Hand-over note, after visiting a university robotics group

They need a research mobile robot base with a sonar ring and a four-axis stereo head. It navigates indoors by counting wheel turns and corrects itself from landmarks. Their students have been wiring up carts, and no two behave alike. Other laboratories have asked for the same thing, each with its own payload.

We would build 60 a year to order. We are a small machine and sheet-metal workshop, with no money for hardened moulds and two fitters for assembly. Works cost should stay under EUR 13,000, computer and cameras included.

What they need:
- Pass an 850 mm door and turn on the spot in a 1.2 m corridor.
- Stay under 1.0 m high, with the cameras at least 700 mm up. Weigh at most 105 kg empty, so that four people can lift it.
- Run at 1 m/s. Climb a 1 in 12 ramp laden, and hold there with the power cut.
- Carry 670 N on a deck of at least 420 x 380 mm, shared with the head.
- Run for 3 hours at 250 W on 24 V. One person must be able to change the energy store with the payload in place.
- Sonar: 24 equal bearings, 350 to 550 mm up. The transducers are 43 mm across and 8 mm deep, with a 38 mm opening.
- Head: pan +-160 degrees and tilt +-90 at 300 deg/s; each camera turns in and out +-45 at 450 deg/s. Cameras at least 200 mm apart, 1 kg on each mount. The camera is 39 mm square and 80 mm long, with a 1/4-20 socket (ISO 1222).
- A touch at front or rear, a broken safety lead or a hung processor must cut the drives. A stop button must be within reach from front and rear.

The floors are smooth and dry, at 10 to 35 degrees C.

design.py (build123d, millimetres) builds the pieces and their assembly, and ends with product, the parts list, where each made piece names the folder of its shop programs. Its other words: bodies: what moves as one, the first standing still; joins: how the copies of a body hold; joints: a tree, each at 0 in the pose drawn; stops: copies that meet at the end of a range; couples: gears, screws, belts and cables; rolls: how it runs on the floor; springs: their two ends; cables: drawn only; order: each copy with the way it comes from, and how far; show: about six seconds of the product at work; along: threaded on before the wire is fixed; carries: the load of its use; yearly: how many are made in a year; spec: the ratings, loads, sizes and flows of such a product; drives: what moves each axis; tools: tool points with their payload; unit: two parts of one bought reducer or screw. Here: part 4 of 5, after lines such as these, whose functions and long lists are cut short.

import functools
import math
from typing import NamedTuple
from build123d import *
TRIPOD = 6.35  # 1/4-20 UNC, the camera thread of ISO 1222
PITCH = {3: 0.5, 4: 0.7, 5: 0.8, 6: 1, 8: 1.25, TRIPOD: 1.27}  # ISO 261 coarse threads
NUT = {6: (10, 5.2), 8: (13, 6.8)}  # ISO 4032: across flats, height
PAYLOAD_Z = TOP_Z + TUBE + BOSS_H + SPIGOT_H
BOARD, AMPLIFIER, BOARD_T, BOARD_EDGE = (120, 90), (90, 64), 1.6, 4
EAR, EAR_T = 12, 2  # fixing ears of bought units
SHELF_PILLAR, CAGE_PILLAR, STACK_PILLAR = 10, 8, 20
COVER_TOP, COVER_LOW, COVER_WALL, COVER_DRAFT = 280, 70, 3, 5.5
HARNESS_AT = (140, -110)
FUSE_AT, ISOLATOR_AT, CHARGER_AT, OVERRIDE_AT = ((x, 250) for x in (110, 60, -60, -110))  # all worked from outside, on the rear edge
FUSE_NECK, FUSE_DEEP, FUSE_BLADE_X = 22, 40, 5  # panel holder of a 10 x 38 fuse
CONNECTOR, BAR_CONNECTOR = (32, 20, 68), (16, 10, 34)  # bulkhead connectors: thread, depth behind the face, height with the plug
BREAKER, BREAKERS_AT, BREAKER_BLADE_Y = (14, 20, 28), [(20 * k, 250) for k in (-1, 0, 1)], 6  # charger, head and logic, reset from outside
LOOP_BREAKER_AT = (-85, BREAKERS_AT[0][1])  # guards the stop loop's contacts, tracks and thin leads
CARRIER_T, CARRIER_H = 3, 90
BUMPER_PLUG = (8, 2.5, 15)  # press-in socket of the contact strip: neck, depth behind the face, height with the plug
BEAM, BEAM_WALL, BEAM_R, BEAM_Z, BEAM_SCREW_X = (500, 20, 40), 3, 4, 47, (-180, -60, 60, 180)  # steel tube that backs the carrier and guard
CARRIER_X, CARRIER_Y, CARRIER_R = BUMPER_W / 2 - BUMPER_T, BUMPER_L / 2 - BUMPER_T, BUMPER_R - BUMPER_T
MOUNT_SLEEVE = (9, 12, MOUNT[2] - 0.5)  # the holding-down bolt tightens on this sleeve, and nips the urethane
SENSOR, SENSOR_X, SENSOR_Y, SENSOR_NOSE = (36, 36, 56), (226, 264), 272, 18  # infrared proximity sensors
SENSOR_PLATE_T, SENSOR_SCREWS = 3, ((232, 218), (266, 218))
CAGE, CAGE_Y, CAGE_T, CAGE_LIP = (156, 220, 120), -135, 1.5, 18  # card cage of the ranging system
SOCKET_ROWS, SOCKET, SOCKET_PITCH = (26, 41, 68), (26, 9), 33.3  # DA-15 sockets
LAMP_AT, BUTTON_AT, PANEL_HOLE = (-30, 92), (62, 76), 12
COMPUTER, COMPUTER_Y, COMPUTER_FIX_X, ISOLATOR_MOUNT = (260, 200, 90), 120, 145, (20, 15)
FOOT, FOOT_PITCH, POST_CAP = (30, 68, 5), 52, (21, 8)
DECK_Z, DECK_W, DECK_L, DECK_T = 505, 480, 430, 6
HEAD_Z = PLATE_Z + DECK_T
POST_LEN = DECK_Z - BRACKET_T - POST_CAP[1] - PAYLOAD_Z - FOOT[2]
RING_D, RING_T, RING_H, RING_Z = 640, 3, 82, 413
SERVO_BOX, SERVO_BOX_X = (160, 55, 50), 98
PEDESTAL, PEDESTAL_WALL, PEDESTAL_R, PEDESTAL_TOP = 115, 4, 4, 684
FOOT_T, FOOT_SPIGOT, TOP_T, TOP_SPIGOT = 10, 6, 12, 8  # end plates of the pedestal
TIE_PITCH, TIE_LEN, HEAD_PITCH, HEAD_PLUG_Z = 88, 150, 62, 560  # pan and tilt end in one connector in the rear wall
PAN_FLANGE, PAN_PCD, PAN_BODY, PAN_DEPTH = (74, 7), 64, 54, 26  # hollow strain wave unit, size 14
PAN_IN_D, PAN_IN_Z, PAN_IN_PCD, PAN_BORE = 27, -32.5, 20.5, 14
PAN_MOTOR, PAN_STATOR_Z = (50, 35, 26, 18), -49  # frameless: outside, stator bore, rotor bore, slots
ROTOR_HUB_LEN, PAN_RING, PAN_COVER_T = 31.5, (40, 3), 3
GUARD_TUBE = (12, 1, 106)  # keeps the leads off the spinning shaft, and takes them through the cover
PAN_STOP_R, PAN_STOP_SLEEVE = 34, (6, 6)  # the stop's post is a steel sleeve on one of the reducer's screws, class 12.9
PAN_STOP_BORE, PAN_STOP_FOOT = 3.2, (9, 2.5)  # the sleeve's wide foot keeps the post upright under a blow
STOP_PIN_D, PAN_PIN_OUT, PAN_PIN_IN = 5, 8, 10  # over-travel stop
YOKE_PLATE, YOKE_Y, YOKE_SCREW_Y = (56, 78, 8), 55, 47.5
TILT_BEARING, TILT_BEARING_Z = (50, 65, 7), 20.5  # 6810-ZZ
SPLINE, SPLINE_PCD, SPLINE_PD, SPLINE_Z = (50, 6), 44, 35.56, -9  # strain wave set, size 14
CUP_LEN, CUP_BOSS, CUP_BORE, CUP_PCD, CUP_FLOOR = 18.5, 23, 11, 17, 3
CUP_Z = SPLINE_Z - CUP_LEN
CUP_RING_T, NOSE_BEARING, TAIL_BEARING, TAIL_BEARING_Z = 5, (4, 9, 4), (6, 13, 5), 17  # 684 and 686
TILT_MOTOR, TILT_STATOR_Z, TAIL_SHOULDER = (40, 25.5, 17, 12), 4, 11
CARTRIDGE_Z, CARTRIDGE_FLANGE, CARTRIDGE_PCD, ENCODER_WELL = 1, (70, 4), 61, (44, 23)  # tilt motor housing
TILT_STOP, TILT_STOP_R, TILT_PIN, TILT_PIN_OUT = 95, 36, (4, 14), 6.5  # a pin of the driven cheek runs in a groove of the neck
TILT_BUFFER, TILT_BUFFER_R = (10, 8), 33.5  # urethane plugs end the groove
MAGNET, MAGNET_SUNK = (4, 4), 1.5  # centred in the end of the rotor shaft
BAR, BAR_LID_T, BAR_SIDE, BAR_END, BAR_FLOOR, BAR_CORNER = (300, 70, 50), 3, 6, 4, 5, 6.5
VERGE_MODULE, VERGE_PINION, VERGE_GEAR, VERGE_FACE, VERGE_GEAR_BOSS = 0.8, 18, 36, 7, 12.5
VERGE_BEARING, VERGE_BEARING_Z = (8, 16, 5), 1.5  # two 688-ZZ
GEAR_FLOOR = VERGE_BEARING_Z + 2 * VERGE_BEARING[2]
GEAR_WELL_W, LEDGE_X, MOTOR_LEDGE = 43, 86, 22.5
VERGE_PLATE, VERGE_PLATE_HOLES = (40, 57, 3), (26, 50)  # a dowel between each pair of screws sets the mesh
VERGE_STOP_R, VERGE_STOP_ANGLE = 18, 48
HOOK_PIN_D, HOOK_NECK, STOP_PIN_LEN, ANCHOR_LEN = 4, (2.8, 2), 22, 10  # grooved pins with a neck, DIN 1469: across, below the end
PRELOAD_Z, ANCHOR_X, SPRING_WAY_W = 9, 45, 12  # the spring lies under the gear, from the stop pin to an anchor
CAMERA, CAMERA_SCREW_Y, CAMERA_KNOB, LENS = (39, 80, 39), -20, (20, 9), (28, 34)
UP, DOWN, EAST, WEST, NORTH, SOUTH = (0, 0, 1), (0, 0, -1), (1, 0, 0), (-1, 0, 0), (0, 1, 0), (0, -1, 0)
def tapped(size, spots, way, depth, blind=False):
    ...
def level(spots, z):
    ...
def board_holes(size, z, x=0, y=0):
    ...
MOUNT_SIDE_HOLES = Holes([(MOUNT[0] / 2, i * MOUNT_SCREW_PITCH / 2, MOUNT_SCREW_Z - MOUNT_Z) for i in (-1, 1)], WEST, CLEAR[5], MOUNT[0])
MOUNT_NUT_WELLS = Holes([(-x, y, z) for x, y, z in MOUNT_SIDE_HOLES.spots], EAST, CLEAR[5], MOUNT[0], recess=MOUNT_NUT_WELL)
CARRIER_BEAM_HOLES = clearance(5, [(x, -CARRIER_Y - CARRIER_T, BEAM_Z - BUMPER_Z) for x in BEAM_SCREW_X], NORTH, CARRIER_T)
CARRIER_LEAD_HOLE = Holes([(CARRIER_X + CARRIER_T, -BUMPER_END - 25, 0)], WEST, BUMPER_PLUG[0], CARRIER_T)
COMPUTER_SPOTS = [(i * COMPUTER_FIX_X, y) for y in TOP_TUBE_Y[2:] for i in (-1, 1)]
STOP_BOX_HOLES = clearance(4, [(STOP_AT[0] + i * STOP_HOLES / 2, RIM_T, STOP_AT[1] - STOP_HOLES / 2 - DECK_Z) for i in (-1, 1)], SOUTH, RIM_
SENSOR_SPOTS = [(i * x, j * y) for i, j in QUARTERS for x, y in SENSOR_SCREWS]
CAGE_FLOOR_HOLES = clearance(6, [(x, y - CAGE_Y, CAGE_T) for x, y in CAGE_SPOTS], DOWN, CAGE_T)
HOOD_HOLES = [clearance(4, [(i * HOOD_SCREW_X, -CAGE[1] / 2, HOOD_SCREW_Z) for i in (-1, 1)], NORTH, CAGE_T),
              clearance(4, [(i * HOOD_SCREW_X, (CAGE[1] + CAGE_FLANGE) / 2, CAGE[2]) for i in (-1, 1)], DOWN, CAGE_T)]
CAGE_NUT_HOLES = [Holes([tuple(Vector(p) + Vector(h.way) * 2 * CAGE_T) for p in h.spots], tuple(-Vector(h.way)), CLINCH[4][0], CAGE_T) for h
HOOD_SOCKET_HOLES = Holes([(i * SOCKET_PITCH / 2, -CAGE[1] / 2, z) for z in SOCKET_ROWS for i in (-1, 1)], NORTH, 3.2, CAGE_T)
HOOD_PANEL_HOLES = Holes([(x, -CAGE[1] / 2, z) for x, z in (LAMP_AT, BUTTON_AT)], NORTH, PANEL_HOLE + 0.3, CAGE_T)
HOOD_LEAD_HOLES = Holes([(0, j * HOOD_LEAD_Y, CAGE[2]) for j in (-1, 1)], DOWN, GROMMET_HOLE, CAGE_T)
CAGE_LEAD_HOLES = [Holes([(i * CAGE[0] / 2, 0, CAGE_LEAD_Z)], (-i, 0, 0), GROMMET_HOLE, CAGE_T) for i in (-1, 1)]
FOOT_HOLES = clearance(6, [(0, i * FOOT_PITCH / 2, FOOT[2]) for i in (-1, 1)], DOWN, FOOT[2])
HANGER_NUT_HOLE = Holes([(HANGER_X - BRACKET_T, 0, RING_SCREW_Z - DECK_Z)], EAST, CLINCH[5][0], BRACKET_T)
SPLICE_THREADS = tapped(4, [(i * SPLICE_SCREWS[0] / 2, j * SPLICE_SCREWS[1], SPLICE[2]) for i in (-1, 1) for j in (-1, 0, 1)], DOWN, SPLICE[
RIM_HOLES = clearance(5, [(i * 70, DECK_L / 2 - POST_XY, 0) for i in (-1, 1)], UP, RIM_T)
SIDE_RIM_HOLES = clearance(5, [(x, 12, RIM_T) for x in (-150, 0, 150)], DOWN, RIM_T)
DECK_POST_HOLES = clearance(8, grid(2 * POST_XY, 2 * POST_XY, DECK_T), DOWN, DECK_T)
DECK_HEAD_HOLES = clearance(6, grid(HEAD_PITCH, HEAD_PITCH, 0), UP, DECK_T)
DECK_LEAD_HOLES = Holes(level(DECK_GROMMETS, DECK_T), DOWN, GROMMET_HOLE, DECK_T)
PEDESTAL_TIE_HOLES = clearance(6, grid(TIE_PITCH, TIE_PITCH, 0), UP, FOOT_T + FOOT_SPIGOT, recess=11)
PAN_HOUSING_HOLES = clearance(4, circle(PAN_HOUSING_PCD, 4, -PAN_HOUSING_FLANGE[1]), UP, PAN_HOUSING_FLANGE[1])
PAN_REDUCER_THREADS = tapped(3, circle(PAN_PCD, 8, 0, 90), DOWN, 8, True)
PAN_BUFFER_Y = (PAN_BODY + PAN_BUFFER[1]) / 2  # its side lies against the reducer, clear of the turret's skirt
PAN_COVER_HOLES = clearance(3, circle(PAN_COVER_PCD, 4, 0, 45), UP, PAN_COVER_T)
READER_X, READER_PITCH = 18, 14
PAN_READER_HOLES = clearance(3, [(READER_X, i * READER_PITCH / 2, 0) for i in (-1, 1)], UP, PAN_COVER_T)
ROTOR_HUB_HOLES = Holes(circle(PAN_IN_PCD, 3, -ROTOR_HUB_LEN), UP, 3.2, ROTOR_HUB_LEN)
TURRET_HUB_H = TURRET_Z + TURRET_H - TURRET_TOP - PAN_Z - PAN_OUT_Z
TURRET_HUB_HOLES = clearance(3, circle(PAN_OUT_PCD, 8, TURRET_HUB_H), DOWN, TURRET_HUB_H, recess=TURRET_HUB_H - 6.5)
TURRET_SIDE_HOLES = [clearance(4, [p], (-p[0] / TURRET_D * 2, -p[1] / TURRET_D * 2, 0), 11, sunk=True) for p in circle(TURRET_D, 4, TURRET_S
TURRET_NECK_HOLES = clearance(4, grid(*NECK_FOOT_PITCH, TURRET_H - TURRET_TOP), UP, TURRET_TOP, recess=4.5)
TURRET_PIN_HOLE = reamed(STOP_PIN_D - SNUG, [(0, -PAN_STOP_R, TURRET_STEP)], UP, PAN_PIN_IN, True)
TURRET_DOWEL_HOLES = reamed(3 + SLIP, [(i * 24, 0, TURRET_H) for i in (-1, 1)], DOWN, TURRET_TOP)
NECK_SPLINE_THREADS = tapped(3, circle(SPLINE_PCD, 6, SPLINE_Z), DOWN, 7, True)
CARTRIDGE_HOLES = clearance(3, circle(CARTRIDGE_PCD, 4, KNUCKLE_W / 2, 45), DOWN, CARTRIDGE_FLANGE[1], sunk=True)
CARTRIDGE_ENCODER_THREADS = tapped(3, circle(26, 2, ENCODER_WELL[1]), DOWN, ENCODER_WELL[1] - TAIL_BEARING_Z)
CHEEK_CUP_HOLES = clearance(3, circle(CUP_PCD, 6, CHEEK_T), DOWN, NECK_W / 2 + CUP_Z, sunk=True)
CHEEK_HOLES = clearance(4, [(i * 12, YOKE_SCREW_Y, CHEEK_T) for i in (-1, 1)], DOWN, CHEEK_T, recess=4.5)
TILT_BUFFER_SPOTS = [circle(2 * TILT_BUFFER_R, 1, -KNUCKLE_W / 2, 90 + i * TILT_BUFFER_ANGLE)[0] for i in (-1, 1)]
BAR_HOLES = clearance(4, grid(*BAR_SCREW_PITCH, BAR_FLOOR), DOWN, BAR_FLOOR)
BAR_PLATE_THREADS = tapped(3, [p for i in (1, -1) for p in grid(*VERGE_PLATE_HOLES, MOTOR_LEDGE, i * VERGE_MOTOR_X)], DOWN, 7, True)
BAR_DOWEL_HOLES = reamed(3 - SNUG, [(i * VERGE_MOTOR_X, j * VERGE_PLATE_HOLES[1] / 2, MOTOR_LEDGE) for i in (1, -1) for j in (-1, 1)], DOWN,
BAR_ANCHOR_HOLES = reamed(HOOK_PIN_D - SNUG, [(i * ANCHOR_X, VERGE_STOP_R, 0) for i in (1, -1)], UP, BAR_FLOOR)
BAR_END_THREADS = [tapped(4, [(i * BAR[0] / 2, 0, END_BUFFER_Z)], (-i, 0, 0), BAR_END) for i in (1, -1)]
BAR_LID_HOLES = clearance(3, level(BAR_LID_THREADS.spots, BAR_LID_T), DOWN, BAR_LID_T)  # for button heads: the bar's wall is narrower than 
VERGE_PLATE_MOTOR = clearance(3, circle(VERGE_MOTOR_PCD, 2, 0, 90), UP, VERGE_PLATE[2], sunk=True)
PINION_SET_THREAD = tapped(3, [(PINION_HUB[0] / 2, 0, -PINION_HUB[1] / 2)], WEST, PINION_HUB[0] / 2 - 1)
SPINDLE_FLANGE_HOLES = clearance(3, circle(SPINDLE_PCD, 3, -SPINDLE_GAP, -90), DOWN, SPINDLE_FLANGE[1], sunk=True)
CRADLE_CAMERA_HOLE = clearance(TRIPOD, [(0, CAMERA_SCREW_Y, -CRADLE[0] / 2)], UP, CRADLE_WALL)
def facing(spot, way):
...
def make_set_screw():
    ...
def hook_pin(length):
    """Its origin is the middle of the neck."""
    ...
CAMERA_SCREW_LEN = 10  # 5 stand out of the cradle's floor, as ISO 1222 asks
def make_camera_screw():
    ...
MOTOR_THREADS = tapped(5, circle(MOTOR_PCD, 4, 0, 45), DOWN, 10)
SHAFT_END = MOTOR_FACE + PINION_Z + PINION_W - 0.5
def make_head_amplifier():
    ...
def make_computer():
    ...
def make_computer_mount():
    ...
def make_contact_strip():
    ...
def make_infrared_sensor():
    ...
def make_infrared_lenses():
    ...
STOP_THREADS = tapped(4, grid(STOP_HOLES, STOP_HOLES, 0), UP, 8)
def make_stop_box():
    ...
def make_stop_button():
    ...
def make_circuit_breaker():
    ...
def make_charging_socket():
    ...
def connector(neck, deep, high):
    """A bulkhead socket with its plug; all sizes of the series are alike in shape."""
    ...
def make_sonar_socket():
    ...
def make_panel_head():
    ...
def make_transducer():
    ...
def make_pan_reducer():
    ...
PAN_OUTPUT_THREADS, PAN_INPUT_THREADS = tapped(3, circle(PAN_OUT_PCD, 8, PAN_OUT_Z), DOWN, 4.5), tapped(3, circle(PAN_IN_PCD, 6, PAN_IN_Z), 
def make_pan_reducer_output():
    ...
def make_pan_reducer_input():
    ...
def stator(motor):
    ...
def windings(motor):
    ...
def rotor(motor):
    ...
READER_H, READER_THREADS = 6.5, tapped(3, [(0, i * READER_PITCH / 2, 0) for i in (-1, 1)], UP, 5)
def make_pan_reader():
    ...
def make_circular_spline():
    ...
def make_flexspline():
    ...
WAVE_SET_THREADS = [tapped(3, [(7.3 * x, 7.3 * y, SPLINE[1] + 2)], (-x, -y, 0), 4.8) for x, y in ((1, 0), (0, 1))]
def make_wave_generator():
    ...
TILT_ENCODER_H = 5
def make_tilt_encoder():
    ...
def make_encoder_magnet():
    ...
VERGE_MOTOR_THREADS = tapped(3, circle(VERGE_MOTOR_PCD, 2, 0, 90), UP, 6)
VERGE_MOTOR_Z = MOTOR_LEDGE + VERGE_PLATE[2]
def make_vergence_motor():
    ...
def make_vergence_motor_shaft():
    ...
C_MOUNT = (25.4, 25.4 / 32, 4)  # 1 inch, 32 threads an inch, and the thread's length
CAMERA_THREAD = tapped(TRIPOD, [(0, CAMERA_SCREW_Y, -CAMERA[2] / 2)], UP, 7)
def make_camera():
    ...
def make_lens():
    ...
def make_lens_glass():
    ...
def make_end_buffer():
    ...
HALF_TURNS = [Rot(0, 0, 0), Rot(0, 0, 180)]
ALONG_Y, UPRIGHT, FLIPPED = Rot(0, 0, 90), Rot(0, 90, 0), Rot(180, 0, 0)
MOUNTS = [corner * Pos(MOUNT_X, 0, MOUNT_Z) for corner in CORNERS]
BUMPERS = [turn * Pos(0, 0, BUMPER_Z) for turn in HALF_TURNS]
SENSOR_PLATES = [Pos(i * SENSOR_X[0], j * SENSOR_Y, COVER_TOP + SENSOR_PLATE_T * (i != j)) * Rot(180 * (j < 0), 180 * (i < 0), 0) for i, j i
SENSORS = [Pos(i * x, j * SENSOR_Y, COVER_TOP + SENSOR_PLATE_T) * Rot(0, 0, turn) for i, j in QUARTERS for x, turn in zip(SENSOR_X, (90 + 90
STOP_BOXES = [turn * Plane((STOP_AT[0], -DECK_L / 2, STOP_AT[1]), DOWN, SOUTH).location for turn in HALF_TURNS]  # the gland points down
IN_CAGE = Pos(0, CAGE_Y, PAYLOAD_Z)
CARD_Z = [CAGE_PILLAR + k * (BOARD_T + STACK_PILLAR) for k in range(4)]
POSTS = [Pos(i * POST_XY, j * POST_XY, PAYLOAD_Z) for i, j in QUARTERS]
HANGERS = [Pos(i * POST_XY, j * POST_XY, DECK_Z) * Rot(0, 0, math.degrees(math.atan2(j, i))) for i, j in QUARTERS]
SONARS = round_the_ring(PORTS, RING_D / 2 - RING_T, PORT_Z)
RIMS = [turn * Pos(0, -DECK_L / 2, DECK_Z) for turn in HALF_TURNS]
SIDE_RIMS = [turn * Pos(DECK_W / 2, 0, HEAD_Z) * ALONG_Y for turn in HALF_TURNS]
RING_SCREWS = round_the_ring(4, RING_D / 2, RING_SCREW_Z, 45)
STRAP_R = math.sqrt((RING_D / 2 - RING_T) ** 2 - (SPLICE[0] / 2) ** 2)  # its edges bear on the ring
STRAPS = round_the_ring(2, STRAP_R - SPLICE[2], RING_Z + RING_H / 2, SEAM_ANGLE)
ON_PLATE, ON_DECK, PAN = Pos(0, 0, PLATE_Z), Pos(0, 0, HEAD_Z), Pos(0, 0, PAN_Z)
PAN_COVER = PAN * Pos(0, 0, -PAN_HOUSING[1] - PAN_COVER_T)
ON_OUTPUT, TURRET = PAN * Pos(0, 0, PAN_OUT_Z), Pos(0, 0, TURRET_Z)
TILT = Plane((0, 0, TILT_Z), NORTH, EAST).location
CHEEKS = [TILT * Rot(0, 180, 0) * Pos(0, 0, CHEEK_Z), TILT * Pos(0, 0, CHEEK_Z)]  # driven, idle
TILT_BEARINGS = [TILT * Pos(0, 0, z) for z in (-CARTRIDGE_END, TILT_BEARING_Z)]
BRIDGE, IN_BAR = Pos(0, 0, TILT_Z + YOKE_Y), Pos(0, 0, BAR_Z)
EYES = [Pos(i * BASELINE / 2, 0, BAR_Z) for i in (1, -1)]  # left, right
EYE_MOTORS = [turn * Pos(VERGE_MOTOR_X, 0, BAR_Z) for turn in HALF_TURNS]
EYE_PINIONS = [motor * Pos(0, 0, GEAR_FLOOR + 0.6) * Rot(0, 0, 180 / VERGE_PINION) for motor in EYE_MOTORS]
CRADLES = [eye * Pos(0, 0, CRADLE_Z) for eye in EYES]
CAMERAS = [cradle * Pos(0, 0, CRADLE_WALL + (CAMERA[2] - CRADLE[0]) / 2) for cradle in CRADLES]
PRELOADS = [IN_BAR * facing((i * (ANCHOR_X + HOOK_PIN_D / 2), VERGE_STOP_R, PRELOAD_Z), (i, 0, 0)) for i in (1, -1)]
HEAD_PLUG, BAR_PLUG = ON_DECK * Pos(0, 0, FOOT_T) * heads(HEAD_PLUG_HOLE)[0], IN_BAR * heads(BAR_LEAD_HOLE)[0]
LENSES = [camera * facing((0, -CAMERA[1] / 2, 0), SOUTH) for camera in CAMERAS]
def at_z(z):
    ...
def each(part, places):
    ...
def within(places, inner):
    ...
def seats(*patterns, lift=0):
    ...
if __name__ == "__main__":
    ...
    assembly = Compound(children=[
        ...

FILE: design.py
        *each(nut(CONNECTOR[0], 36, 5), [Pos(*at, COVER_TOP - COVER_WALL) * FLIPPED for at in (ISOLATOR_AT, HARNESS_AT)] + [HEAD_PLUG * at_z(-PEDESTAL_WALL) * FLIPPED]),  # Bulkhead nut
        Pos(*CHARGER_AT, COVER_TOP) * make_charging_socket(),  # Charging socket-1
        Pos(*CHARGER_AT, COVER_TOP - COVER_WALL) * FLIPPED * nut(20, 24, 4),  # Charging socket nut-1
        *each(make_circuit_breaker(), [Pos(*at, COVER_TOP - COVER_WALL) for at in BREAKERS_AT]),  # Circuit breaker

        Pos(*LOOP_BREAKER_AT, COVER_TOP - COVER_WALL) * make_circuit_breaker(),  # Stop loop breaker-1
        *each(nut(PANEL_HOLE, 14, 2.5), [Pos(*at, COVER_TOP) for at in (*BREAKERS_AT, LOOP_BREAKER_AT)]),  # Breaker nut
        Pos(*OVERRIDE_AT, COVER_TOP) * make_panel_head(),  # Bumper override button-1
        Pos(*OVERRIDE_AT, COVER_TOP - COVER_WALL) * FLIPPED * nut(PANEL_HOLE, 14, 2.5),  # Override button nut-1
        *each(make_sensor_plate(), SENSOR_PLATES),  # Sensor plate
        *each(make_infrared_sensor(), SENSORS),  # Infrared sensor
        *each(make_infrared_lenses(), SENSORS),  # Infrared lens window
        *each(nut(SENSOR_NOSE, 24, 6), within(SENSORS, [at_z(-SENSOR_PLATE_T) * FLIPPED])),  # Infrared sensor nut
        *each(make_stop_box(), STOP_BOXES),  # Emergency stop box
        *each(make_stop_button(), STOP_BOXES),  # Emergency stop button
        *each(button_screw(4, 8), within(RIMS, seats(STOP_BOX_HOLES))),  # Stop box screw
        *each(button_screw(4, 16), [Pos(*p, COVER_TOP + SENSOR_PLATE_T) for p in SENSOR_SPOTS]),  # Cover screw
        *each(nut(4, 7, 4.6, 10), [Pos(*p, COVER_TOP - COVER_WALL) * FLIPPED for p in SENSOR_SPOTS]),  # Cover nut

        *each(make_bumper_mount(), MOUNTS),  # Bumper mount
        *each(make_mount_sleeve(), MOUNTS),  # Mount sleeve
        *each(make_bumper_carrier(), BUMPERS),  # Bumper carrier
        *each(connector(*BUMPER_PLUG), within(BUMPERS, [facing((CARRIER_X, CARRIER_LEAD_HOLE.spots[0][1], 0), WEST)])),  # Bumper connector
        *each(button_screw(5, 30), within(MOUNTS, seats(MOUNT_SIDE_HOLES, lift=CARRIER_T))),  # Carrier screw
        *each(nut(5, 8, 5, 11.8), within(MOUNTS, seats(MOUNT_NUT_WELLS))),  # Carrier nut
        *each(make_bumper_beam(), within(HALF_TURNS, [Pos(0, BEAM[1] / 2 - CARRIER_Y, BEAM_Z)])),  # Bumper beam
        *each(button_screw(5, 8), within(BUMPERS, seats(CARRIER_BEAM_HOLES))),  # Beam screw
        *each(make_contact_strip(), BUMPERS),  # Bumper contact strip
        *each(make_bumper_foam(), BUMPERS),  # Bumper foam
        *each(ring(8.4, 24, 2), within(MOUNTS, [at_z(MOUNT_SLEEVE[2])])),  # Mount washer
        *each(cap_screw(8, 90), within(MOUNTS, [at_z(MOUNT_SLEEVE[2] + 2)])),  # Mount screw

        IN_CAGE * make_cage_chassis(),  # Cage chassis-1
        *each(clinch_nut(4), within([IN_CAGE], seats(*CAGE_NUT_HOLES))),  # Cage nut
        *each(ring(3, 4.2, CAGE_PILLAR), [IN_CAGE * Pos(p) for p in board_holes(BOARD, 0)]),  # Cage standoff
        *each(make_sonar_board(), [IN_CAGE * at_z(z) for z in CARD_Z[:3]]),  # Sonar board
        *each(pillar(STACK_PILLAR, 6), [IN_CAGE * Pos(p) for z in CARD_Z[:3] for p in board_holes(BOARD, z + BOARD_T)]),  # Card pillar
        *each(cap_screw(6, 12), within([IN_CAGE], seats(CAGE_FLOOR_HOLES))),  # Cage screw
        IN_CAGE * make_cage_hood(),  # Cage hood-1
        *each(button_screw(4, 8), within([IN_CAGE], seats(*HOOD_HOLES))),  # Hood screw
        *each(make_sonar_socket(), [IN_CAGE * Plane((0, CAGE_T - CAGE[1] / 2, z), EAST, SOUTH).location for z in SOCKET_ROWS]),  # Sensor socket
        *each(button_screw(3, 6), within([IN_CAGE], seats(HOOD_SOCKET_HOLES))),  # Socket screw
        IN_CAGE * heads(HOOD_PANEL_HOLES)[0] * make_panel_head(),  # Pilot lamp-1
        IN_CAGE * heads(HOOD_PANEL_HOLES)[1] * make_panel_head(),  # Reset button-1
        *each(nut(PANEL_HOLE, 14, 2.5), within([IN_CAGE], within(seats(HOOD_PANEL_HOLES, lift=-CAGE_T), [FLIPPED]))),  # Panel nut
        *each(grommet(CAGE_T), within([IN_CAGE], seats(HOOD_LEAD_HOLES, *CAGE_LEAD_HOLES))),  # Cage grommet
        *each(make_computer_mount(), [Pos(*p, PAYLOAD_Z) for p in COMPUTER_SPOTS]),  # Computer mount
        Pos(0, COMPUTER_Y, PAYLOAD_Z + ISOLATOR_MOUNT[1]) * make_computer(),  # Computer-1
        *each(nut(6, *NUT[6]), [Pos(*p, PAYLOAD_Z + ISOLATOR_MOUNT[1] + EAR_T) for p in COMPUTER_SPOTS]),  # Computer nut

        *each(make_post_foot(), POSTS),  # Post foot
        *each(make_post(), within(POSTS, [at_z(FOOT[2] + POST_LEN / 2) * UPRIGHT])),  # Post
        *each(make_post_cap(), within(POSTS, [at_z(FOOT[2] + POST_LEN)])),  # Post cap
        *each(cap_screw(6, 16), within(POSTS, seats(FOOT_HOLES))),  # Post screw
        *each(make_ring_hanger(), HANGERS),  # Ring hanger
        *each(make_sonar_ring(), within(HALF_TURNS, [at_z(RING_Z)])),  # Sonar ring
        *each(make_ring_strap(), STRAPS),  # Ring strap
        *each(button_screw(4, 8), within(STRAPS, seats(SPLICE_THREADS, lift=RING_D / 2 - STRAP_R))),  # Strap screw
        *each(clinch_nut(5), within(HANGERS, seats(HANGER_NUT_HOLE))),  # Hanger nut
        *each(button_screw(5, 10), RING_SCREWS),  # Ring screw
        *each(make_transducer_cup(), SONARS),  # Transducer cup
        *each(make_transducer(), within(SONARS, [at_z(-HOLDER_SEAT)])),  # Sonar transducer
        RIMS[0] * make_front_rim(),  # Front rim-1
        RIMS[1] * make_rear_rim(),  # Rear rim-1
        *each(make_side_rim(), SIDE_RIMS),  # Side rim
        ON_PLATE * make_deck_plate(),  # Deck plate-1
        *each(button_screw(5, 10), within(RIMS, seats(RIM_HOLES)) + within(SIDE_RIMS, seats(SIDE_RIM_HOLES))),  # Rim screw
        *each(cap_screw(8, 20), within([ON_PLATE], seats(DECK_POST_HOLES))),  # Deck screw
        *each(grommet(DECK_T), within([ON_PLATE], seats(DECK_LEAD_HOLES))),  # Deck grommet
        Pos(SERVO_BOX_X, 0, HEAD_Z) * ALONG_Y * make_head_amplifier(),  # Head amplifier-1

        ON_DECK * make_pedestal_foot(),  # Pedestal foot-1
        *each(cap_screw(6, 20), within([ON_PLATE], seats(DECK_HEAD_HOLES))),  # Head screw
        ON_DECK * at_z(FOOT_T) * make_pedestal_tube(),  # Pedestal tube-1
        HEAD_PLUG * connector(*CONNECTOR),  # Head connector-1
        PAN * make_pedestal_top(),  # Pedestal top-1
        *each(cap_screw(6, TIE_LEN), within([ON_DECK], seats(PEDESTAL_TIE_HOLES))),  # Pedestal tie screw
        PAN * make_pan_housing(),  # Pan housing-1
        *each(cap_screw(4, 12), within([PAN], seats(PAN_HOUSING_HOLES))),  # Pan housing screw
        PAN * make_pan_reducer(),  # Pan reducer-1
        PAN * make_pan_reducer_output(),  # Pan reducer output-1
        PAN * make_pan_reducer_input(),  # Pan reducer input-1
        *each(cap_screw(3, 12), within([PAN], seats(PAN_REDUCER_THREADS, lift=PAN_FLANGE[1])[1:])),  # Pan reducer screw
        PAN * heads(PAN_REDUCER_THREADS, PAN_FLANGE[1])[0] * make_pan_stop_sleeve(),  # Pan stop sleeve-1
        PAN * heads(PAN_REDUCER_THREADS, PAN_FLANGE[1] + PAN_STOP_SLEEVE[1])[0] * cap_screw(3, 20),  # Pan stop screw-1
        PAN * Pos(0, PAN_BUFFER_Y, PAN_FLANGE[1] + PAN_STOP_FOOT[1]) * make_pan_buffer(),  # Pan buffer-1
        PAN * at_z(PAN_STATOR_Z) * stator(PAN_MOTOR),  # Pan motor stator-1
        PAN * at_z(PAN_STATOR_Z) * windings(PAN_MOTOR),  # Pan motor windings-1
        PAN * at_z(PAN_STATOR_Z) * rotor(PAN_MOTOR),  # Pan motor rotor-1
        PAN * at_z(PAN_IN_Z) * make_pan_rotor_hub(),  # Pan rotor hub-1
        *each(cap_screw(3, 35), within([PAN * at_z(PAN_IN_Z)], seats(ROTOR_HUB_HOLES))),  # Rotor hub screw
        PAN_COVER * at_z(PAN_COVER_T + READER_H + 0.5) * ring(PAN_MOTOR[2], *PAN_RING),  # Pan encoder ring-1
        PAN_COVER * Pos(READER_X, 0, PAN_COVER_T) * make_pan_reader(),  # Pan encoder reader-1
        PAN_COVER * make_pan_cover(),  # Pan cover-1
        *each(cap_screw(3, 6), within([PAN_COVER], seats(PAN_READER_HOLES))),  # Pan reader screw
        *each(cap_screw(3, 8), within([PAN_COVER], seats(PAN_COVER_HOLES))),  # Pan cover screw
        ON_OUTPUT * make_turret_hub(),  # Turret hub-1
        ON_OUTPUT * at_z(TURRET_HUB_H - GUARD_TUBE[2]) * make_guard_tube(),  # Guard tube-1
        *each(cap_screw(3, 10), within([ON_OUTPUT], seats(TURRET_HUB_HOLES))),  # Turret hub screw
        TURRET * make_turret(),  # Turret-1
        *each(sunk_screw(4, 16), within([TURRET], seats(*TURRET_SIDE_HOLES))),  # Turret screw
        TURRET * Pos(TURRET_PIN_HOLE.spots[0]) * at_z(-PAN_PIN_OUT) * dowel(STOP_PIN_D, PAN_PIN_OUT + PAN_PIN_IN),  # Pan stop pin-1
        *each(dowel(3, 10), [TURRET * Pos(p) * at_z(-5) for p in TURRET_DOWEL_HOLES.spots]),  # Neck dowel
        *each(cap_screw(4, 12), within([TURRET], seats(TURRET_NECK_HOLES))),  # Neck screw

        TILT * make_neck(),  # Neck-1
        TILT * at_z(SPLINE_Z) * make_circular_spline(),  # Tilt circular spline-1
        *each(cap_screw(3, 12), within([TILT], seats(NECK_SPLINE_THREADS, lift=SPLINE[1]))),  # Circular spline screw
        TILT * at_z(SPLINE_Z) * make_flexspline(),  # Tilt flexspline-1
        TILT * at_z(SPLINE_Z) * make_wave_generator(),  # Tilt wave generator-1
        *each(make_set_screw(), within([TILT * at_z(SPLINE_Z)], seats(*WAVE_SET_THREADS, lift=-0.3))),  # Wave generator set screw
        TILT * make_tilt_motor_housing(),  # Tilt motor housing-1
        *each(sunk_screw(3, 10), within([TILT], seats(CARTRIDGE_HOLES))),  # Tilt housing screw
        TILT * at_z(TILT_STATOR_Z) * stator(TILT_MOTOR),  # Tilt motor stator-1
        TILT * at_z(TILT_STATOR_Z) * windings(TILT_MOTOR),  # Tilt motor windings-1
        TILT * at_z(TILT_STATOR_Z) * rotor(TILT_MOTOR),  # Tilt motor rotor-1
        TILT * make_tilt_rotor_shaft(),  # Tilt rotor shaft-1
        TILT * at_z(TAIL_BEARING_Z) * outer_ring(*TAIL_BEARING),  # Tail bearing outer ring-1
        TILT * at_z(TAIL_BEARING_Z) * inner_ring(*TAIL_BEARING),  # Tail bearing inner ring-1
        TILT * at_z(NOSE_BEARING_Z) * outer_ring(*NOSE_BEARING),  # Nose bearing outer ring-1
        TILT * at_z(NOSE_BEARING_Z) * inner_ring(*NOSE_BEARING),  # Nose bearing inner ring-1
        TILT * at_z(MAGNET_Z - MAGNET_SUNK) * make_encoder_magnet(),  # Tilt encoder magnet-1
        TILT * at_z(ENCODER_WELL[1]) * make_tilt_encoder(),  # Tilt encoder-1
        *each(cap_screw(3, 10), within([TILT], seats(CARTRIDGE_ENCODER_THREADS, lift=TILT_ENCODER_H))),  # Tilt encoder screw
        *each(outer_ring(*TILT_BEARING), TILT_BEARINGS),  # Tilt bearing outer ring
        *each(inner_ring(*TILT_BEARING), TILT_BEARINGS),  # Tilt bearing inner ring
        CHEEKS[0] * make_driven_cheek(),  # Driven cheek-1
        CHEEKS[1] * make_idle_cheek(),  # Idle cheek-1
        CHEEKS[0] * Pos(0, TILT_STOP_R, -TILT_PIN_OUT) * dowel(*TILT_PIN),  # Tilt stop pin-1
        *each(dowel(*TILT_BUFFER), [TILT * Pos(p) for p in TILT_BUFFER_SPOTS]),  # Tilt buffer
        TILT * at_z(CUP_Z + CUP_FLOOR) * make_flexspline_ring(),  # Flexspline ring-1
        *each(sunk_screw(3, 16), within(CHEEKS[:1], seats(CHEEK_CUP_HOLES))),  # Flexspline screw
        BRIDGE * make_yoke_bridge(),  # Yoke bridge-1
        *each(dowel(4, 20), within(CHEEKS, [Pos(0, YOKE_SCREW_Y, -6)])),  # Cheek dowel
        *each(cap_screw(4, 20), within(CHEEKS, seats(CHEEK_HOLES))),  # Cheek screw

        IN_BAR * make_crossbar(),  # Crossbar-1
        *each(cap_screw(4, 12), within([IN_BAR], seats(BAR_HOLES))),  # Crossbar screw
        IN_BAR * at_z(BAR[2]) * make_crossbar_lid(),  # Crossbar lid-1
        *each(button_screw(3, 8), within([IN_BAR * at_z(BAR[2])], seats(BAR_LID_HOLES))),  # Crossbar lid screw
        *each(make_motor_cap(), within(EYE_MOTORS, [at_z(BAR[2] + BAR_LID_T)])),  # Motor cap
        *each(make_end_buffer(), within([IN_BAR], seats(*BAR_END_THREADS))),  # End buffer
        *each(make_vergence_plate(), within(EYE_MOTORS, [at_z(MOTOR_LEDGE)])),  # Vergence plate
        *each(dowel(3, 8), within([IN_BAR], seats(BAR_DOWEL_HOLES, lift=-BAR_DOWEL_HOLES.depth))),  # Vergence plate dowel
        *each(cap_screw(3, 8), within([IN_BAR], seats(BAR_PLATE_THREADS, lift=VERGE_PLATE[2]))),  # Vergence plate screw
        *each(make_vergence_motor(), within(EYE_MOTORS, [at_z(VERGE_MOTOR_Z)])),  # Vergence motor
        *each(sunk_screw(3, 8), within(within(EYE_MOTORS, [at_z(MOTOR_LEDGE)]), seats(VERGE_PLATE_MOTOR))),  # Vergence motor screw
        *each(make_vergence_motor_shaft(), within(EYE_PINIONS, [at_z(VERGE_MOTOR_Z - GEAR_FLOOR - 0.6)])),  # Vergence motor shaft
        *each(make_vergence_pinion(), EYE_PINIONS),  # Vergence pinion
        *each(make_set_screw(), within(EYE_PINIONS, seats(PINION_SET_THREAD, lift=-0.5))),  # Pinion set screw
        *each(outer_ring(*VERGE_BEARING), within(EYES, [at_z(VERGE_BEARING_Z + k * VERGE_BEARING[2]) for k in (0, 1)])),  # Vergence bearing outer ring
        *each(inner_ring(*VERGE_BEARING), within(EYES, [at_z(VERGE_BEARING_Z + k * VERGE_BEARING[2]) for k in (0, 1)])),  # Vergence bearing inner ring
        BAR_PLUG * connector(*BAR_CONNECTOR),  # Crossbar connector-1
        BAR_PLUG * at_z(-BAR_SIDE) * FLIPPED * nut(BAR_CONNECTOR[0], 19, 3),  # Crossbar connector nut-1
        *each(make_vergence_spindle(), EYES),  # Vergence spindle
        *each(parallel_key(*SPINDLE_KEY), within(EYES, [key_seat(VERGE_BEARING[0], SPINDLE_KEY, SPINDLE_KEY_Z).location])),  # Spindle key
        *each(make_vergence_gear(), within(EYES, [at_z(GEAR_FLOOR)])),  # Vergence gear
        *each(ring(3.2, 12, 0.8), within(EYES, [at_z(GEAR_FLOOR + 1 + VERGE_FACE)])),  # Spindle washer
        *each(button_screw(3, 6), within(EYES, [at_z(GEAR_FLOOR + 1.8 + VERGE_FACE)])),  # Spindle screw
        *each(make_camera_cradle(), CRADLES),  # Camera cradle
        *each(sunk_screw(3, 10), within(EYES, seats(SPINDLE_FLANGE_HOLES))),  # Cradle screw
        *each(hook_pin(STOP_PIN_LEN), within(EYES, [Pos(0, VERGE_STOP_R, PRELOAD_Z)])),  # Vergence stop pin
        *each(hook_pin(ANCHOR_LEN), [IN_BAR * Pos(p) for p in level(BAR_ANCHOR_HOLES.spots, PRELOAD_Z)]),  # Spring anchor pin
        *each(make_vergence_spring(), PRELOADS),  # Vergence spring
        *each(make_camera(), CAMERAS),  # Camera
        *each(make_camera_screw(), within(CRADLES, seats(CRADLE_CAMERA_HOLE))),  # Camera screw
        *each(make_lens(), LENSES),  # Lens
        *each(make_lens_glass(), LENSES),  # Lens glass
    ])


# ================================================================ product
def made(material, finish, *names):
    return {name: {"folder": name.lower().replace(" ", "_"), "material": material, "finish": finish} for name in names}


def standard(sold_as, *names, **more):
    return {name: {"bought": sold_as, **more} for name in names}


def unit(sold_as, material, finish, grams, *threads, **more):
    return {"bought": sold_as, "material": material, "finish": finish, "grams": grams, **({"threads": [t for some in threads for t in some]} if threads else {}), **more}


def thread(male, d, z0, z1, pitch=None):
    return [{"male": male, "d": d, "pitch": pitch or PITCH[d], "from": [0, 0, z0], "to": [0, 0, z1]}]


def threads_of(*patterns):
    return [{"male": False, "d": h.d, "pitch": PITCH[h.d], "from": list(p), "to": list(Vector(p) + Vector(h.way) * h.depth)} for h in patterns for p in h.spots]


def no(name, *numbers):
    """Copies by their numbers."""
    return [f"{name}-{n}" for n in numbers]


def run(name, count, lot=0):
    """The lot-th run of so many copies."""
    return no(name, *range(lot * count + 1, (lot + 1) * count + 1))


def lot(k, *names):
    """The copies of the k-th of like units; (name, count) where a unit has several."""
    return [copy for name in names for copy in (run(name, 1, k) if isinstance(name, str) else run(*name, k))]


def join(how, first, second):
    """Joins copies pair by pair; a shorter second list is shared out evenly."""
    return [[a, second[k * len(second) // len(first)], how] for k, a in enumerate(first)]


def put(copies, way=None, travel=30, **more):
    return {"put": [copies] if isinstance(copies, str) else copies, **({"from": [round(v, 4) for v in way], "travel": travel} if way else {}), **more}


def group(name, *steps):
    return {"group": name, "steps": list(steps)}


def spot(place, *point):
    return [round(v, 3) for v in (place * Pos(*point or (0, 0, 0))).position]


def axis(place):
    return [round(v, 4) for v in place.z_axis.direction]


def back(way):
    return [-v for v in way]


def singly(name, places, travel=20, first=1):
    """One step for each copy, along its own axis."""
    return [put(f"{name}-{first + k}", axis(place), travel) for k, place in enumerate(places)]


SIDES = ("left", "right")
CORNER_NAMES = ("front right", "front left", "rear right", "rear left")
WHITE, BLACK, DARK = "#f4f0f2 paint", "black paint", "#4a4a63 paint"
DRIVE_MOTOR = "DC servo gear motor 63 mm, 24 V 120 W, 10:1 planetary gearhead, 3.4 N m at 300 rpm, spring-applied brake 0.5 N m 24 V 8 W, 500-line encoder with index, suppressed"
CASTOR = "swivel castor, top plate 77 x 67, 75 x 25 polyurethane, 75 kg"
PAN_REDUCER = "strain wave reducer, hollow unit 14, 50 to 1, 5.4 N m, bore 14"
TILT_REDUCER = "strain wave reducer, cup component set 14, 50 to 1, 5.4 N m"
PAN_SERVO, TILT_SERVO = "frameless torque motor 50 x 8, bore 26, 0.25 N m", "frameless torque motor 40 x 8, bore 17, 0.1 N m"
PAN_ENCODER, TILT_ENCODER = "magnetic ring encoder 40, bore 26, multi-turn absolute, 5 V", "on-axis magnetic encoder module 33 mm, multi-turn absolute, 5 V"
VERGE_SERVO = "flat servo gear motor 32 mm, 24 V 8 W, 20:1, 0.22 N m, 150 rpm, encoder with index"
STOP_STATION, INFRARED = "mushroom stop button in a shallow box with gland, latching, 2 NC, 6 A", "infrared proximity sensor, diffuse, 10-30 V, NPN, M18 base"
TILT_RING, LENS_13 = "thin section bearing 50 x 65 x 7, radial, 6.1 kN", "C-mount lens 13 mm f/1.8"

PIECES = {
    **made("mild steel S235", BLACK, "Side rail", "Cross tube", "Crush sleeve", "Upright", "Top rail", "Top tube", "Payload boss", "Castor pad", "Pivot lug", "Battery tray", "Outrigger",
           "Spring guide", "Bumper horn", "Clamp tab", "Battery clamp"),
    **made("structural steel S355", BLACK, "Bumper beam"),
    **made("mild steel S235", "#34344a paint", "Post", "Post foot", "Post cap"),
    **made("mild steel S235", "zinc steel", "Ring hanger", "Mount sleeve"),
    **made("steel C45", "steel", "Axle", "Axle gear", "Motor pinion", "Pivot pin", "Flexspline ring"),
    **made("alloy steel 42CrMo4", "steel", "Pan stop sleeve"),
    **made("stainless steel 303", "stainless steel", "Tilt rotor shaft", "Vergence spindle", "Vergence pinion"),
    **made("brass C360", "brass", "Vergence gear"),
    **made("spring steel", "steel", "Wheel spring", "Vergence spring"),
    **made("aluminium 6061-T6", "aluminium", "Left gear case", "Right gear case", "Gear lid", "Wheel hub", "Pan housing", "Pan rotor hub", "Guard tube", "Turret hub", "Tilt motor housing"),
    **made("aluminium 6061-T6", WHITE, "Pedestal foot", "Pedestal tube", "Pedestal top", "Neck", "Driven cheek", "Idle cheek", "Yoke bridge", "Crossbar", "Crossbar lid", "Motor cap", "Camera cradle"),
    **made("aluminium 6061-T6", "#dcd8e0 paint", "Turret"),
    **made("aluminium 6061-T6", DARK, "Deck plate"),
    **made("aluminium 6063-T6", DARK, "Front rim", "Rear rim", "Side rim"),
    **made("aluminium 5052-H32", "aluminium", "Sonar ring", "Ring strap", "Power shelf", "Bumper carrier", "Sensor plate", "Pan cover", "Vergence plate"),
    **made("aluminium 5052-H32", BLACK, "Cage chassis", "Cage hood"),
    **made("ABS", "#e8e0da plastic", "Cover"),
    **made("foam", "#39435f plastic", "Bumper foam"),
    **made("TPU", "#f04424 plastic", "Bumper mount"),
    **made("TPU", "dark grey plastic", "Wheel tread", "Pan buffer"),
    **made("PA12", "black plastic", "Transducer cup"),
    **made("FR4", "green", "Controller board", "Amplifier board", "Sonar board"),
    **standard("ISO4762 M3x6", "Board screw", "Pan reader screw"),
    **standard("ISO4762 M3x8", "Pan cover screw", "Vergence plate screw"),
    **standard("ISO4762 M3x10", "Turret hub screw", "Tilt encoder screw"),
    **standard("ISO4762 M3x12", "Pan reducer screw", "Circular spline screw"),
    **standard("ISO4762 M3x20", "Pan stop screw"),
    **standard("ISO4762 M3x35", "Rotor hub screw"),
    **standard("ISO4762 M4x6", "Unit screw"),
    **standard("ISO4762 M4x10", "Pinion screw"),
    **standard("ISO4762 M4x12", "Pan housing screw", "Neck screw", "Crossbar screw"),
    **standard("ISO4762 M4x20", "Cheek screw"),
    **standard("ISO4762 M4x25", "Gear lid screw"),
    **standard("ISO4762 M6x12", "Cage screw", "Battery clamp screw"),
    **standard("ISO4762 M6x16", "Post screw"),
    **standard("ISO4762 M6x20", "Head screw"),
    **standard("ISO4762 M6x35", "Shelf bolt"),
    **standard(f"ISO4762 M6x{TIE_LEN}", "Pedestal tie screw"),
    **standard("ISO4762 M8x16", "Castor bolt", "Wheel screw"),
    **standard("ISO4762 M8x20", "Deck screw"),
    **standard("ISO4762 M8x90", "Mount screw"),
    **standard("ISO7380 M3x6", "Socket screw", "Spindle screw"),
    **standard("ISO7380 M3x8", "Crossbar lid screw"),
    **standard("ISO7380 M4x8", "Stop box screw", "Hood screw", "Strap screw", finish="stainless steel"),
    **standard("ISO7380 M4x16", "Cover screw"),
    **standard("ISO7380 M5x8", "Beam screw"),
    **standard("ISO7380 M5x10", "Ring screw", finish="stainless steel"),
    **standard("ISO7380 M5x10", "Rim screw"),
    **standard("ISO7380 M5x30", "Carrier screw"),
    **standard("ISO10642 M3x8", "Vergence motor screw"),
    **standard("ISO10642 M3x10", "Tilt housing screw", "Cradle screw"),
    **standard("ISO10642 M3x16", "Flexspline screw"),
    **standard("ISO10642 M4x16", "Turret screw", finish="stainless steel"),
    **standard("ISO10642 M5x16", "Drive motor screw"),
    **standard("ISO4026 M3x4", "Wave generator set screw", "Pinion set screw"),
    **standard("ISO4032 M6", "Computer nut"),
    **standard("ISO4032 M8", "Castor nut"),
    **standard("ISO7089 M6", "Clamp washer"),
    **standard("ISO2338 3x8", "Vergence plate dowel"),
    **standard("ISO2338 3x10", "Neck dowel"),
    **standard("ISO2338 4x12", "Gear case dowel"),
    **standard("ISO2338 4x20", "Cheek dowel"),
    **standard("CLINCH M4", "Cage nut"),
    **standard("CLINCH M5", "Hanger nut"),
    **standard("CLINCH M6", "Shelf nut"),
    **standard("STANDOFF M3x8", "Cage standoff"),
    **standard("DIN6799 9", "Pivot clip"),
    **standard("BEARING 6203", "Axle bearing outer ring", "Axle bearing inner ring"),
    **standard("BEARING 684", "Nose bearing outer ring", "Nose bearing inner ring"),
    **standard("BEARING 686", "Tail bearing outer ring", "Tail bearing inner ring"),
    **standard("BEARING 688", "Vergence bearing outer ring", "Vergence bearing inner ring"),
    "Tilt bearing outer ring": unit(TILT_RING, "bearing steel", "ground steel", 30.5),
    "Tilt bearing inner ring": unit(TILT_RING, "bearing steel", "ground steel", 20.7),
    "Pan stop pin": unit("hardened dowel pin ISO8734 5 x 18", "bearing steel", "ground steel", 2.7),
    "Tilt stop pin": unit("hardened dowel pin ISO8734 4 x 14", "bearing steel", "ground steel", 1.4),
    "Tilt buffer": unit("urethane rubber buffer plug 10 x 8, 90 Shore A", "rubber", "black rubber", 0.7),
    "Vergence stop pin": unit("grooved pin with neck DIN1469 C 4 x 22, steel", "steel", "bright steel", 2.1),
    "Spring anchor pin": unit("grooved pin with neck DIN1469 C 4 x 10, steel", "steel", "bright steel", 0.9),
    "Camera screw": unit("camera thumb screw 1/4-20 UNC x 10, knob 20", "stainless steel", "blackened steel", 19, thread(True, TRIPOD, 0, -CAMERA_SCREW_LEN)),
    "Axle key": unit("parallel key DIN6885 A 5 x 5 x 16, steel C45", "steel C45", "bright steel", 2.9),

    "Pinion key": unit("parallel key DIN6885 A 4 x 4 x 16, steel C45", "steel C45", "bright steel", 1.9),
    "Spindle key": unit("parallel key DIN6885 A 2 x 2 x 6, steel C45", "steel C45", "bright steel", 0.2),
    "Wheel washer": unit("large or penny washer ISO7093 M8, 24 x 2, zinc steel", "mild steel", "zinc steel", 6.2),
    "Mount washer": unit("large or penny washer ISO7093 M8, 24 x 2, zinc steel", "mild steel", "zinc steel", 6.2),
    "Pinion washer": unit("penny washer M4, 16 x 1, zinc steel", "mild steel", "zinc steel", 1.5),
    "Spindle washer": unit("penny washer M3, 12 x 0.8, stainless", "stainless steel", "stainless steel", 0.7),
    "Pivot bush": unit("flanged plain bush 12 x 14 x 12, flange 20, bronze", "bronze", "bronze", 5.5),
    "Suspension stop bolt": unit("shoulder screw 8 x 60, M6, ISO 7379, 12.9", "alloy steel 12.9", "blackened steel", 31, thread(True, 6, -2.5, -11)),
    "Suspension buffer": unit("rubber buffer washer 7.7 x 18 x 5", "rubber", "black rubber", 1.2),
    "Clamp pad": unit("self-adhesive EPDM sponge strip 18 x 12, 150 long", "foam", "black rubber", 6),
    "Cover washer": unit("EPDM sponge washer 12 x 20 x 6", "foam", "black rubber", 0.2),
    "Shelf grommet": unit("snap-in rubber cable bush for a 20 mm hole, bore 15, 5 mm panel", "rubber", "black rubber", 2.4, flexible=True),
    "Shelf pillar": unit("male-female hexagon standoff M3 x 10 + 6, 5.5 across flats, brass", "brass", "brass", 2.2, thread(True, 3, 0, -6), thread(False, 3, SHELF_PILLAR, SHELF_PILLAR - 6)),
    "Card pillar": unit("male-female hexagon standoff M3 x 20 + 6, 5.5 across flats, brass", "brass", "brass", 4.5, thread(True, 3, 0, -6), thread(False, 3, STACK_PILLAR, STACK_PILLAR - 6)),
    "Cover nut": unit("flange nut M4, class 8, zinc plated", "steel, class 8", "zinc steel", 1.5, thread(False, 4, 0, 4.6)),
    "Carrier nut": unit("flange nut M5, class 8, zinc plated", "steel, class 8", "zinc steel", 1.9, thread(False, 5, 0, 5)),
    "Fuse holder nut": unit("lock nut M22x1.5, polyamide", "pa6", "black plastic", 1.2, thread(False, FUSE_NECK, 0, 4, 1.5)),
    "Override button nut": unit("panel nut M12x1, brass", "brass", "nickel", 1.2, thread(False, PANEL_HOLE, 0, 2.5, 1)),
    "Crossbar connector nut": unit("lock nut M16x1.5, brass", "brass", "nickel", 2.8, thread(False, BAR_CONNECTOR[0], 0, 3, 1.5)),
    "Bulkhead nut": unit("lock nut M32x1.5, brass", "brass", "nickel", 13, thread(False, 32, 0, 5, 1.5)),
    "Charging socket nut": unit("lock nut M20x1.5, brass", "brass", "nickel", 6, thread(False, 20, 0, 4, 1.5)),
    "Infrared sensor nut": unit("lock nut M18x1, polyamide", "pa6", "yellow plastic", 1.7, thread(False, SENSOR_NOSE, 0, 6, 1)),
    "Panel nut": unit("panel nut M12x1, brass", "brass", "nickel", 1.2, thread(False, PANEL_HOLE, 0, 2.5, 1)),
    "Cover grommet": unit("snap-in rubber cable bush for a 20 mm hole, bore 15, 3 mm panel", "rubber", "black rubber", 2.2, flexible=True),
    "Cage grommet": unit("snap-in rubber cable bush for a 20 mm hole, bore 15, 1.5 mm panel", "rubber", "black rubber", 2, flexible=True),
    "Deck grommet": unit("snap-in rubber cable bush for a 20 mm hole, bore 15, 6 mm panel", "rubber", "black rubber", 2.7, flexible=True),
    "End buffer": unit("rubber buffer 14 x 7 with M4 stud", "rubber", "#3a1830 plastic", 2, thread(True, 4, 0, -6)),
    "Computer mount": unit("rubber buffer mount 20 x 15 M6, two studs 10 mm", "rubber", "black rubber", 15, thread(True, 6, 0, -10), thread(True, 6, ISOLATOR_MOUNT[1], ISOLATOR_MOUNT[1] + 10)),
    "Castor plate": unit(CASTOR, "zinc steel", "zinc steel", 153),
    "Castor fork": unit(CASTOR, "zinc steel", "zinc steel", 194),
    "Castor wheel": unit(CASTOR, "polyurethane", "grey", 92),
    "Battery": unit("sealed lead-acid traction battery 12 V 50 Ah, case LB2", "polypropylene case", "#c4d0e6 plastic", 15000),
    "Battery terminal": unit("battery post clamp with insulating cover, for 10 mm2", "pvc", "black plastic", 55),
    "Drive motor": unit(DRIVE_MOTOR, "steel", "black paint", 2500, threads_of(MOTOR_THREADS)),
    "Drive motor shaft": unit(DRIVE_MOTOR, "steel", "steel", 60, thread(False, 4, SHAFT_END, SHAFT_END - 11)),
    "Contactor": unit("DC contactor 24 V coil, 60 A, with coil suppressor", "pbt", "black plastic", 280),
    "Converter": unit("DC-DC converter 24 V to 12 V 8 A and 5 V 10 A, 150 W", "aluminium", "aluminium", 420),
    "Main fuse": unit("panel fuse holder with 10 x 38 fuse 30 A, 125 V DC, M22 neck", "pbt", "black plastic", 40, thread(True, FUSE_NECK, 0, -14, 1.5)),
    "Circuit breaker": unit("thermal circuit breaker 10 A, 32 V DC, push to reset, M12 neck", "pbt", "black plastic", 12, thread(True, PANEL_HOLE, 0, 9, 1)),
    "Stop loop breaker": unit("thermal circuit breaker 1.5 A, 32 V DC, push to reset, M12 neck", "pbt", "black plastic", 12, thread(True, PANEL_HOLE, 0, 9, 1)),
    "Breaker nut": unit("panel nut M12x1, brass", "brass", "nickel", 1.2, thread(False, PANEL_HOLE, 0, 2.5, 1)),
    "Battery isolator switch": unit("battery isolator switch 50 A, M32 neck", "pa6", "red plastic", 90, thread(True, 32, 0, -14, 1.5)),
    "Charging socket": unit("charging socket, 2 poles, 10 A, M20 neck", "zinc", "nickel", 25, thread(True, 20, 0, -12, 1.5)),
    "Harness connector": unit("circular bulkhead connector with keyed plug, 24 poles, 13 A, M32 neck", "pa6", "#a9b8d6 plastic", 120, thread(True, 32, 0, -14, 1.5)),
    "Head connector": unit("circular bulkhead connector with keyed plug, 24 poles, 13 A, M32 neck", "pa6", "#a9b8d6 plastic", 120, thread(True, 32, 0, -14, 1.5)),
    "Crossbar connector": unit("circular bulkhead connector with keyed plug, 14 poles, 3 A, M16 neck", "pa6", "#a9b8d6 plastic", 18, thread(True, BAR_CONNECTOR[0], 0, -BAR_CONNECTOR[1], 1.5)),
    "Infrared sensor": unit(INFRARED, "pbt", "#f5d312 plastic", 85, thread(True, SENSOR_NOSE, 0, -12, 1)),
    "Infrared lens window": unit(INFRARED, "acrylic", "#9a94b8 plastic", 2),
    "Emergency stop box": unit(STOP_STATION, "abs", "#f2c410 plastic", 115, threads_of(STOP_THREADS)),
    "Emergency stop button": unit(STOP_STATION, "pa6", "red plastic", 14),
    "Bumper contact strip": unit("EPDM ribbon contact switch 14 x 4, 1080 long, normally open, 4-wire", "rubber", "yellow plastic", 70),
    "Bumper connector": unit("circular press-in socket with keyed plug, 4 poles, 3 A, 8 mm neck", "pa6", "#a9b8d6 plastic", 4),
    "Sensor socket": unit("D-sub socket DA-15 with M3 clinch nuts", "brass", "gold", 9, threads_of(tapped(3, [(i * SOCKET_PITCH / 2, 0, 0) for i in (-1, 1)], DOWN, 3))),
    "Pilot lamp": unit("LED pilot lamp 12 mm, 5 V, green", "pc", "#18b088 plastic", 5, thread(True, PANEL_HOLE, 0, -10, 1)),
    "Reset button": unit("panel push button 12 mm, 1 NO", "pc", "white plastic", 6, thread(True, PANEL_HOLE, 0, -10, 1)),
    "Bumper override button": unit("panel push button 12 mm, 1 NO, 24 V 3 A", "pc", "white plastic", 6, thread(True, PANEL_HOLE, 0, -10, 1)),
    "Computer": unit("industrial computer 12 V 60 W with frame grabber and four-axis motion card", "steel case", "#e2e2e6 paint", 5500),
    "Head amplifier": unit("four-axis PWM amplifier 24 V, 10 A peak an axis", "aluminium", "#dfe3ee paint", 520),
    "Sonar transducer": unit("electrostatic ultrasonic transducer 50 kHz, 38 mm", "stainless steel", "#26222a paint", 8),
    "Pan reducer": unit(PAN_REDUCER, "alloy steel", "grey steel", 483),
    "Pan reducer output": unit(PAN_REDUCER, "bearing steel", "bright steel", 142, threads_of(PAN_OUTPUT_THREADS)),
    "Pan reducer input": unit(PAN_REDUCER, "alloy steel", "bright steel", 74, threads_of(PAN_INPUT_THREADS)),
    "Pan motor stator": unit(PAN_SERVO, "laminated silicon steel", "steel", 39.6),
    "Pan motor windings": unit(PAN_SERVO, "copper, potted", "copper", 43),
    "Pan motor rotor": unit(PAN_SERVO, "steel ring with neodymium magnets", "nickel", 32.5),
    "Pan encoder ring": unit(PAN_ENCODER, "steel", "black steel", 22),
    "Pan encoder reader": unit(PAN_ENCODER, "zinc", "zinc", 4, threads_of(READER_THREADS)),
    "Tilt circular spline": unit(TILT_REDUCER, "cast iron", "grey steel", 45),
    "Tilt flexspline": unit(TILT_REDUCER, "alloy steel", "bright steel", 18),
    "Tilt wave generator": unit(TILT_REDUCER, "bearing steel", "bright steel", 27, threads_of(*WAVE_SET_THREADS)),
    "Tilt motor stator": unit(TILT_SERVO, "laminated silicon steel", "steel", 29.5),
    "Tilt motor windings": unit(TILT_SERVO, "copper, potted", "copper", 30),
    "Tilt motor rotor": unit(TILT_SERVO, "steel ring with neodymium magnets", "nickel", 22.4),
    "Tilt encoder": unit(TILT_ENCODER, "FR4", "green", 4),
    "Tilt encoder magnet": unit(TILT_ENCODER, "neodymium", "nickel", 0.5),
    "Vergence motor": unit(VERGE_SERVO, "steel", "black steel", 85, threads_of(VERGE_MOTOR_THREADS)),
    "Vergence motor shaft": unit(VERGE_SERVO, "steel", "steel", 2),
    "Camera": unit("monochrome CCD camera 12 V 2 W, C-mount, 1/4-20 socket", "aluminium case", "#dedee8 paint", 190, threads_of(CAMERA_THREAD),
                   [{"male": False, "d": C_MOUNT[0], "pitch": C_MOUNT[1], "from": [0, -CAMERA[1] / 2, 0], "to": [0, C_MOUNT[2] + 2 - CAMERA[1] / 2, 0]}]),
    "Lens": unit(LENS_13, "aluminium", "#1c2440 paint", 45, thread(True, C_MOUNT[0], 0, -C_MOUNT[2], C_MOUNT[1])),
    "Lens glass": unit(LENS_13, "glass", "#bcd0f0 plastic", 3),
}

GEAR_CASES = ["Left gear case-1", "Right gear case-1"]
BODIES = {"frame": ["Side rail-1"]}
for k, side in enumerate(SIDES):
    BODIES[f"{side} arm"] = [GEAR_CASES[k]] + lot(k, "Gear lid", "Drive motor", ("Gear case dowel", 2), ("Gear lid screw", 4), ("Drive motor screw", 4), ("Axle bearing outer ring", 2), ("Pivot bush", 2))
    BODIES[f"{side} wheel"] = lot(k, "Axle", "Axle gear", "Wheel hub", "Wheel tread", "Wheel washer", "Wheel screw", ("Axle key", 2), ("Axle bearing inner ring", 2))
    BODIES[f"{side} pinion"] = lot(k, "Drive motor shaft", "Motor pinion", "Pinion key", "Pinion washer", "Pinion screw")
    BODIES[f"{side} camera"] = lot(k, "Vergence spindle", "Spindle key", "Vergence gear", "Spindle washer", "Spindle screw", "Camera cradle", "Vergence stop pin", "Camera", "Lens", "Lens glass",
                                   "Camera screw", ("Cradle screw", 3), ("Vergence bearing inner ring", 2))
    BODIES[f"{side} vergence pinion"] = lot(k, "Vergence motor shaft", "Vergence pinion", "Pinion set screw")
    BODIES[f"stop button {k + 1}"] = lot(k, "Emergency stop button")
for k, corner in enumerate(CORNER_NAMES):
    BODIES[f"{corner} fork"], BODIES[f"{corner} castor wheel"] = lot(k, "Castor fork"), lot(k, "Castor wheel")
BODIES["pan rotor"] = lot(0, "Pan reducer input", "Pan rotor hub", "Pan motor rotor", "Pan encoder ring", ("Rotor hub screw", 3))
BODIES["neck"] = lot(0, "Pan reducer output", "Turret hub", "Guard tube", "Turret", "Pan stop pin", "Neck", "Tilt circular spline", "Tilt motor housing", "Tilt motor stator", "Tilt motor windings",
                     "Tail bearing outer ring", "Tilt encoder", ("Turret hub screw", 8), ("Turret screw", 4), ("Neck dowel", 2), ("Neck screw", 4), ("Circular spline screw", 6),
                     ("Tilt housing screw", 4), ("Tilt encoder screw", 2), ("Tilt bearing inner ring", 2), ("Tilt buffer", 2))
BODIES["tilt rotor"] = lot(0, "Tilt rotor shaft", "Tilt motor rotor", "Tilt wave generator", "Tail bearing inner ring", "Nose bearing inner ring", "Tilt encoder magnet", ("Wave generator set screw", 2))
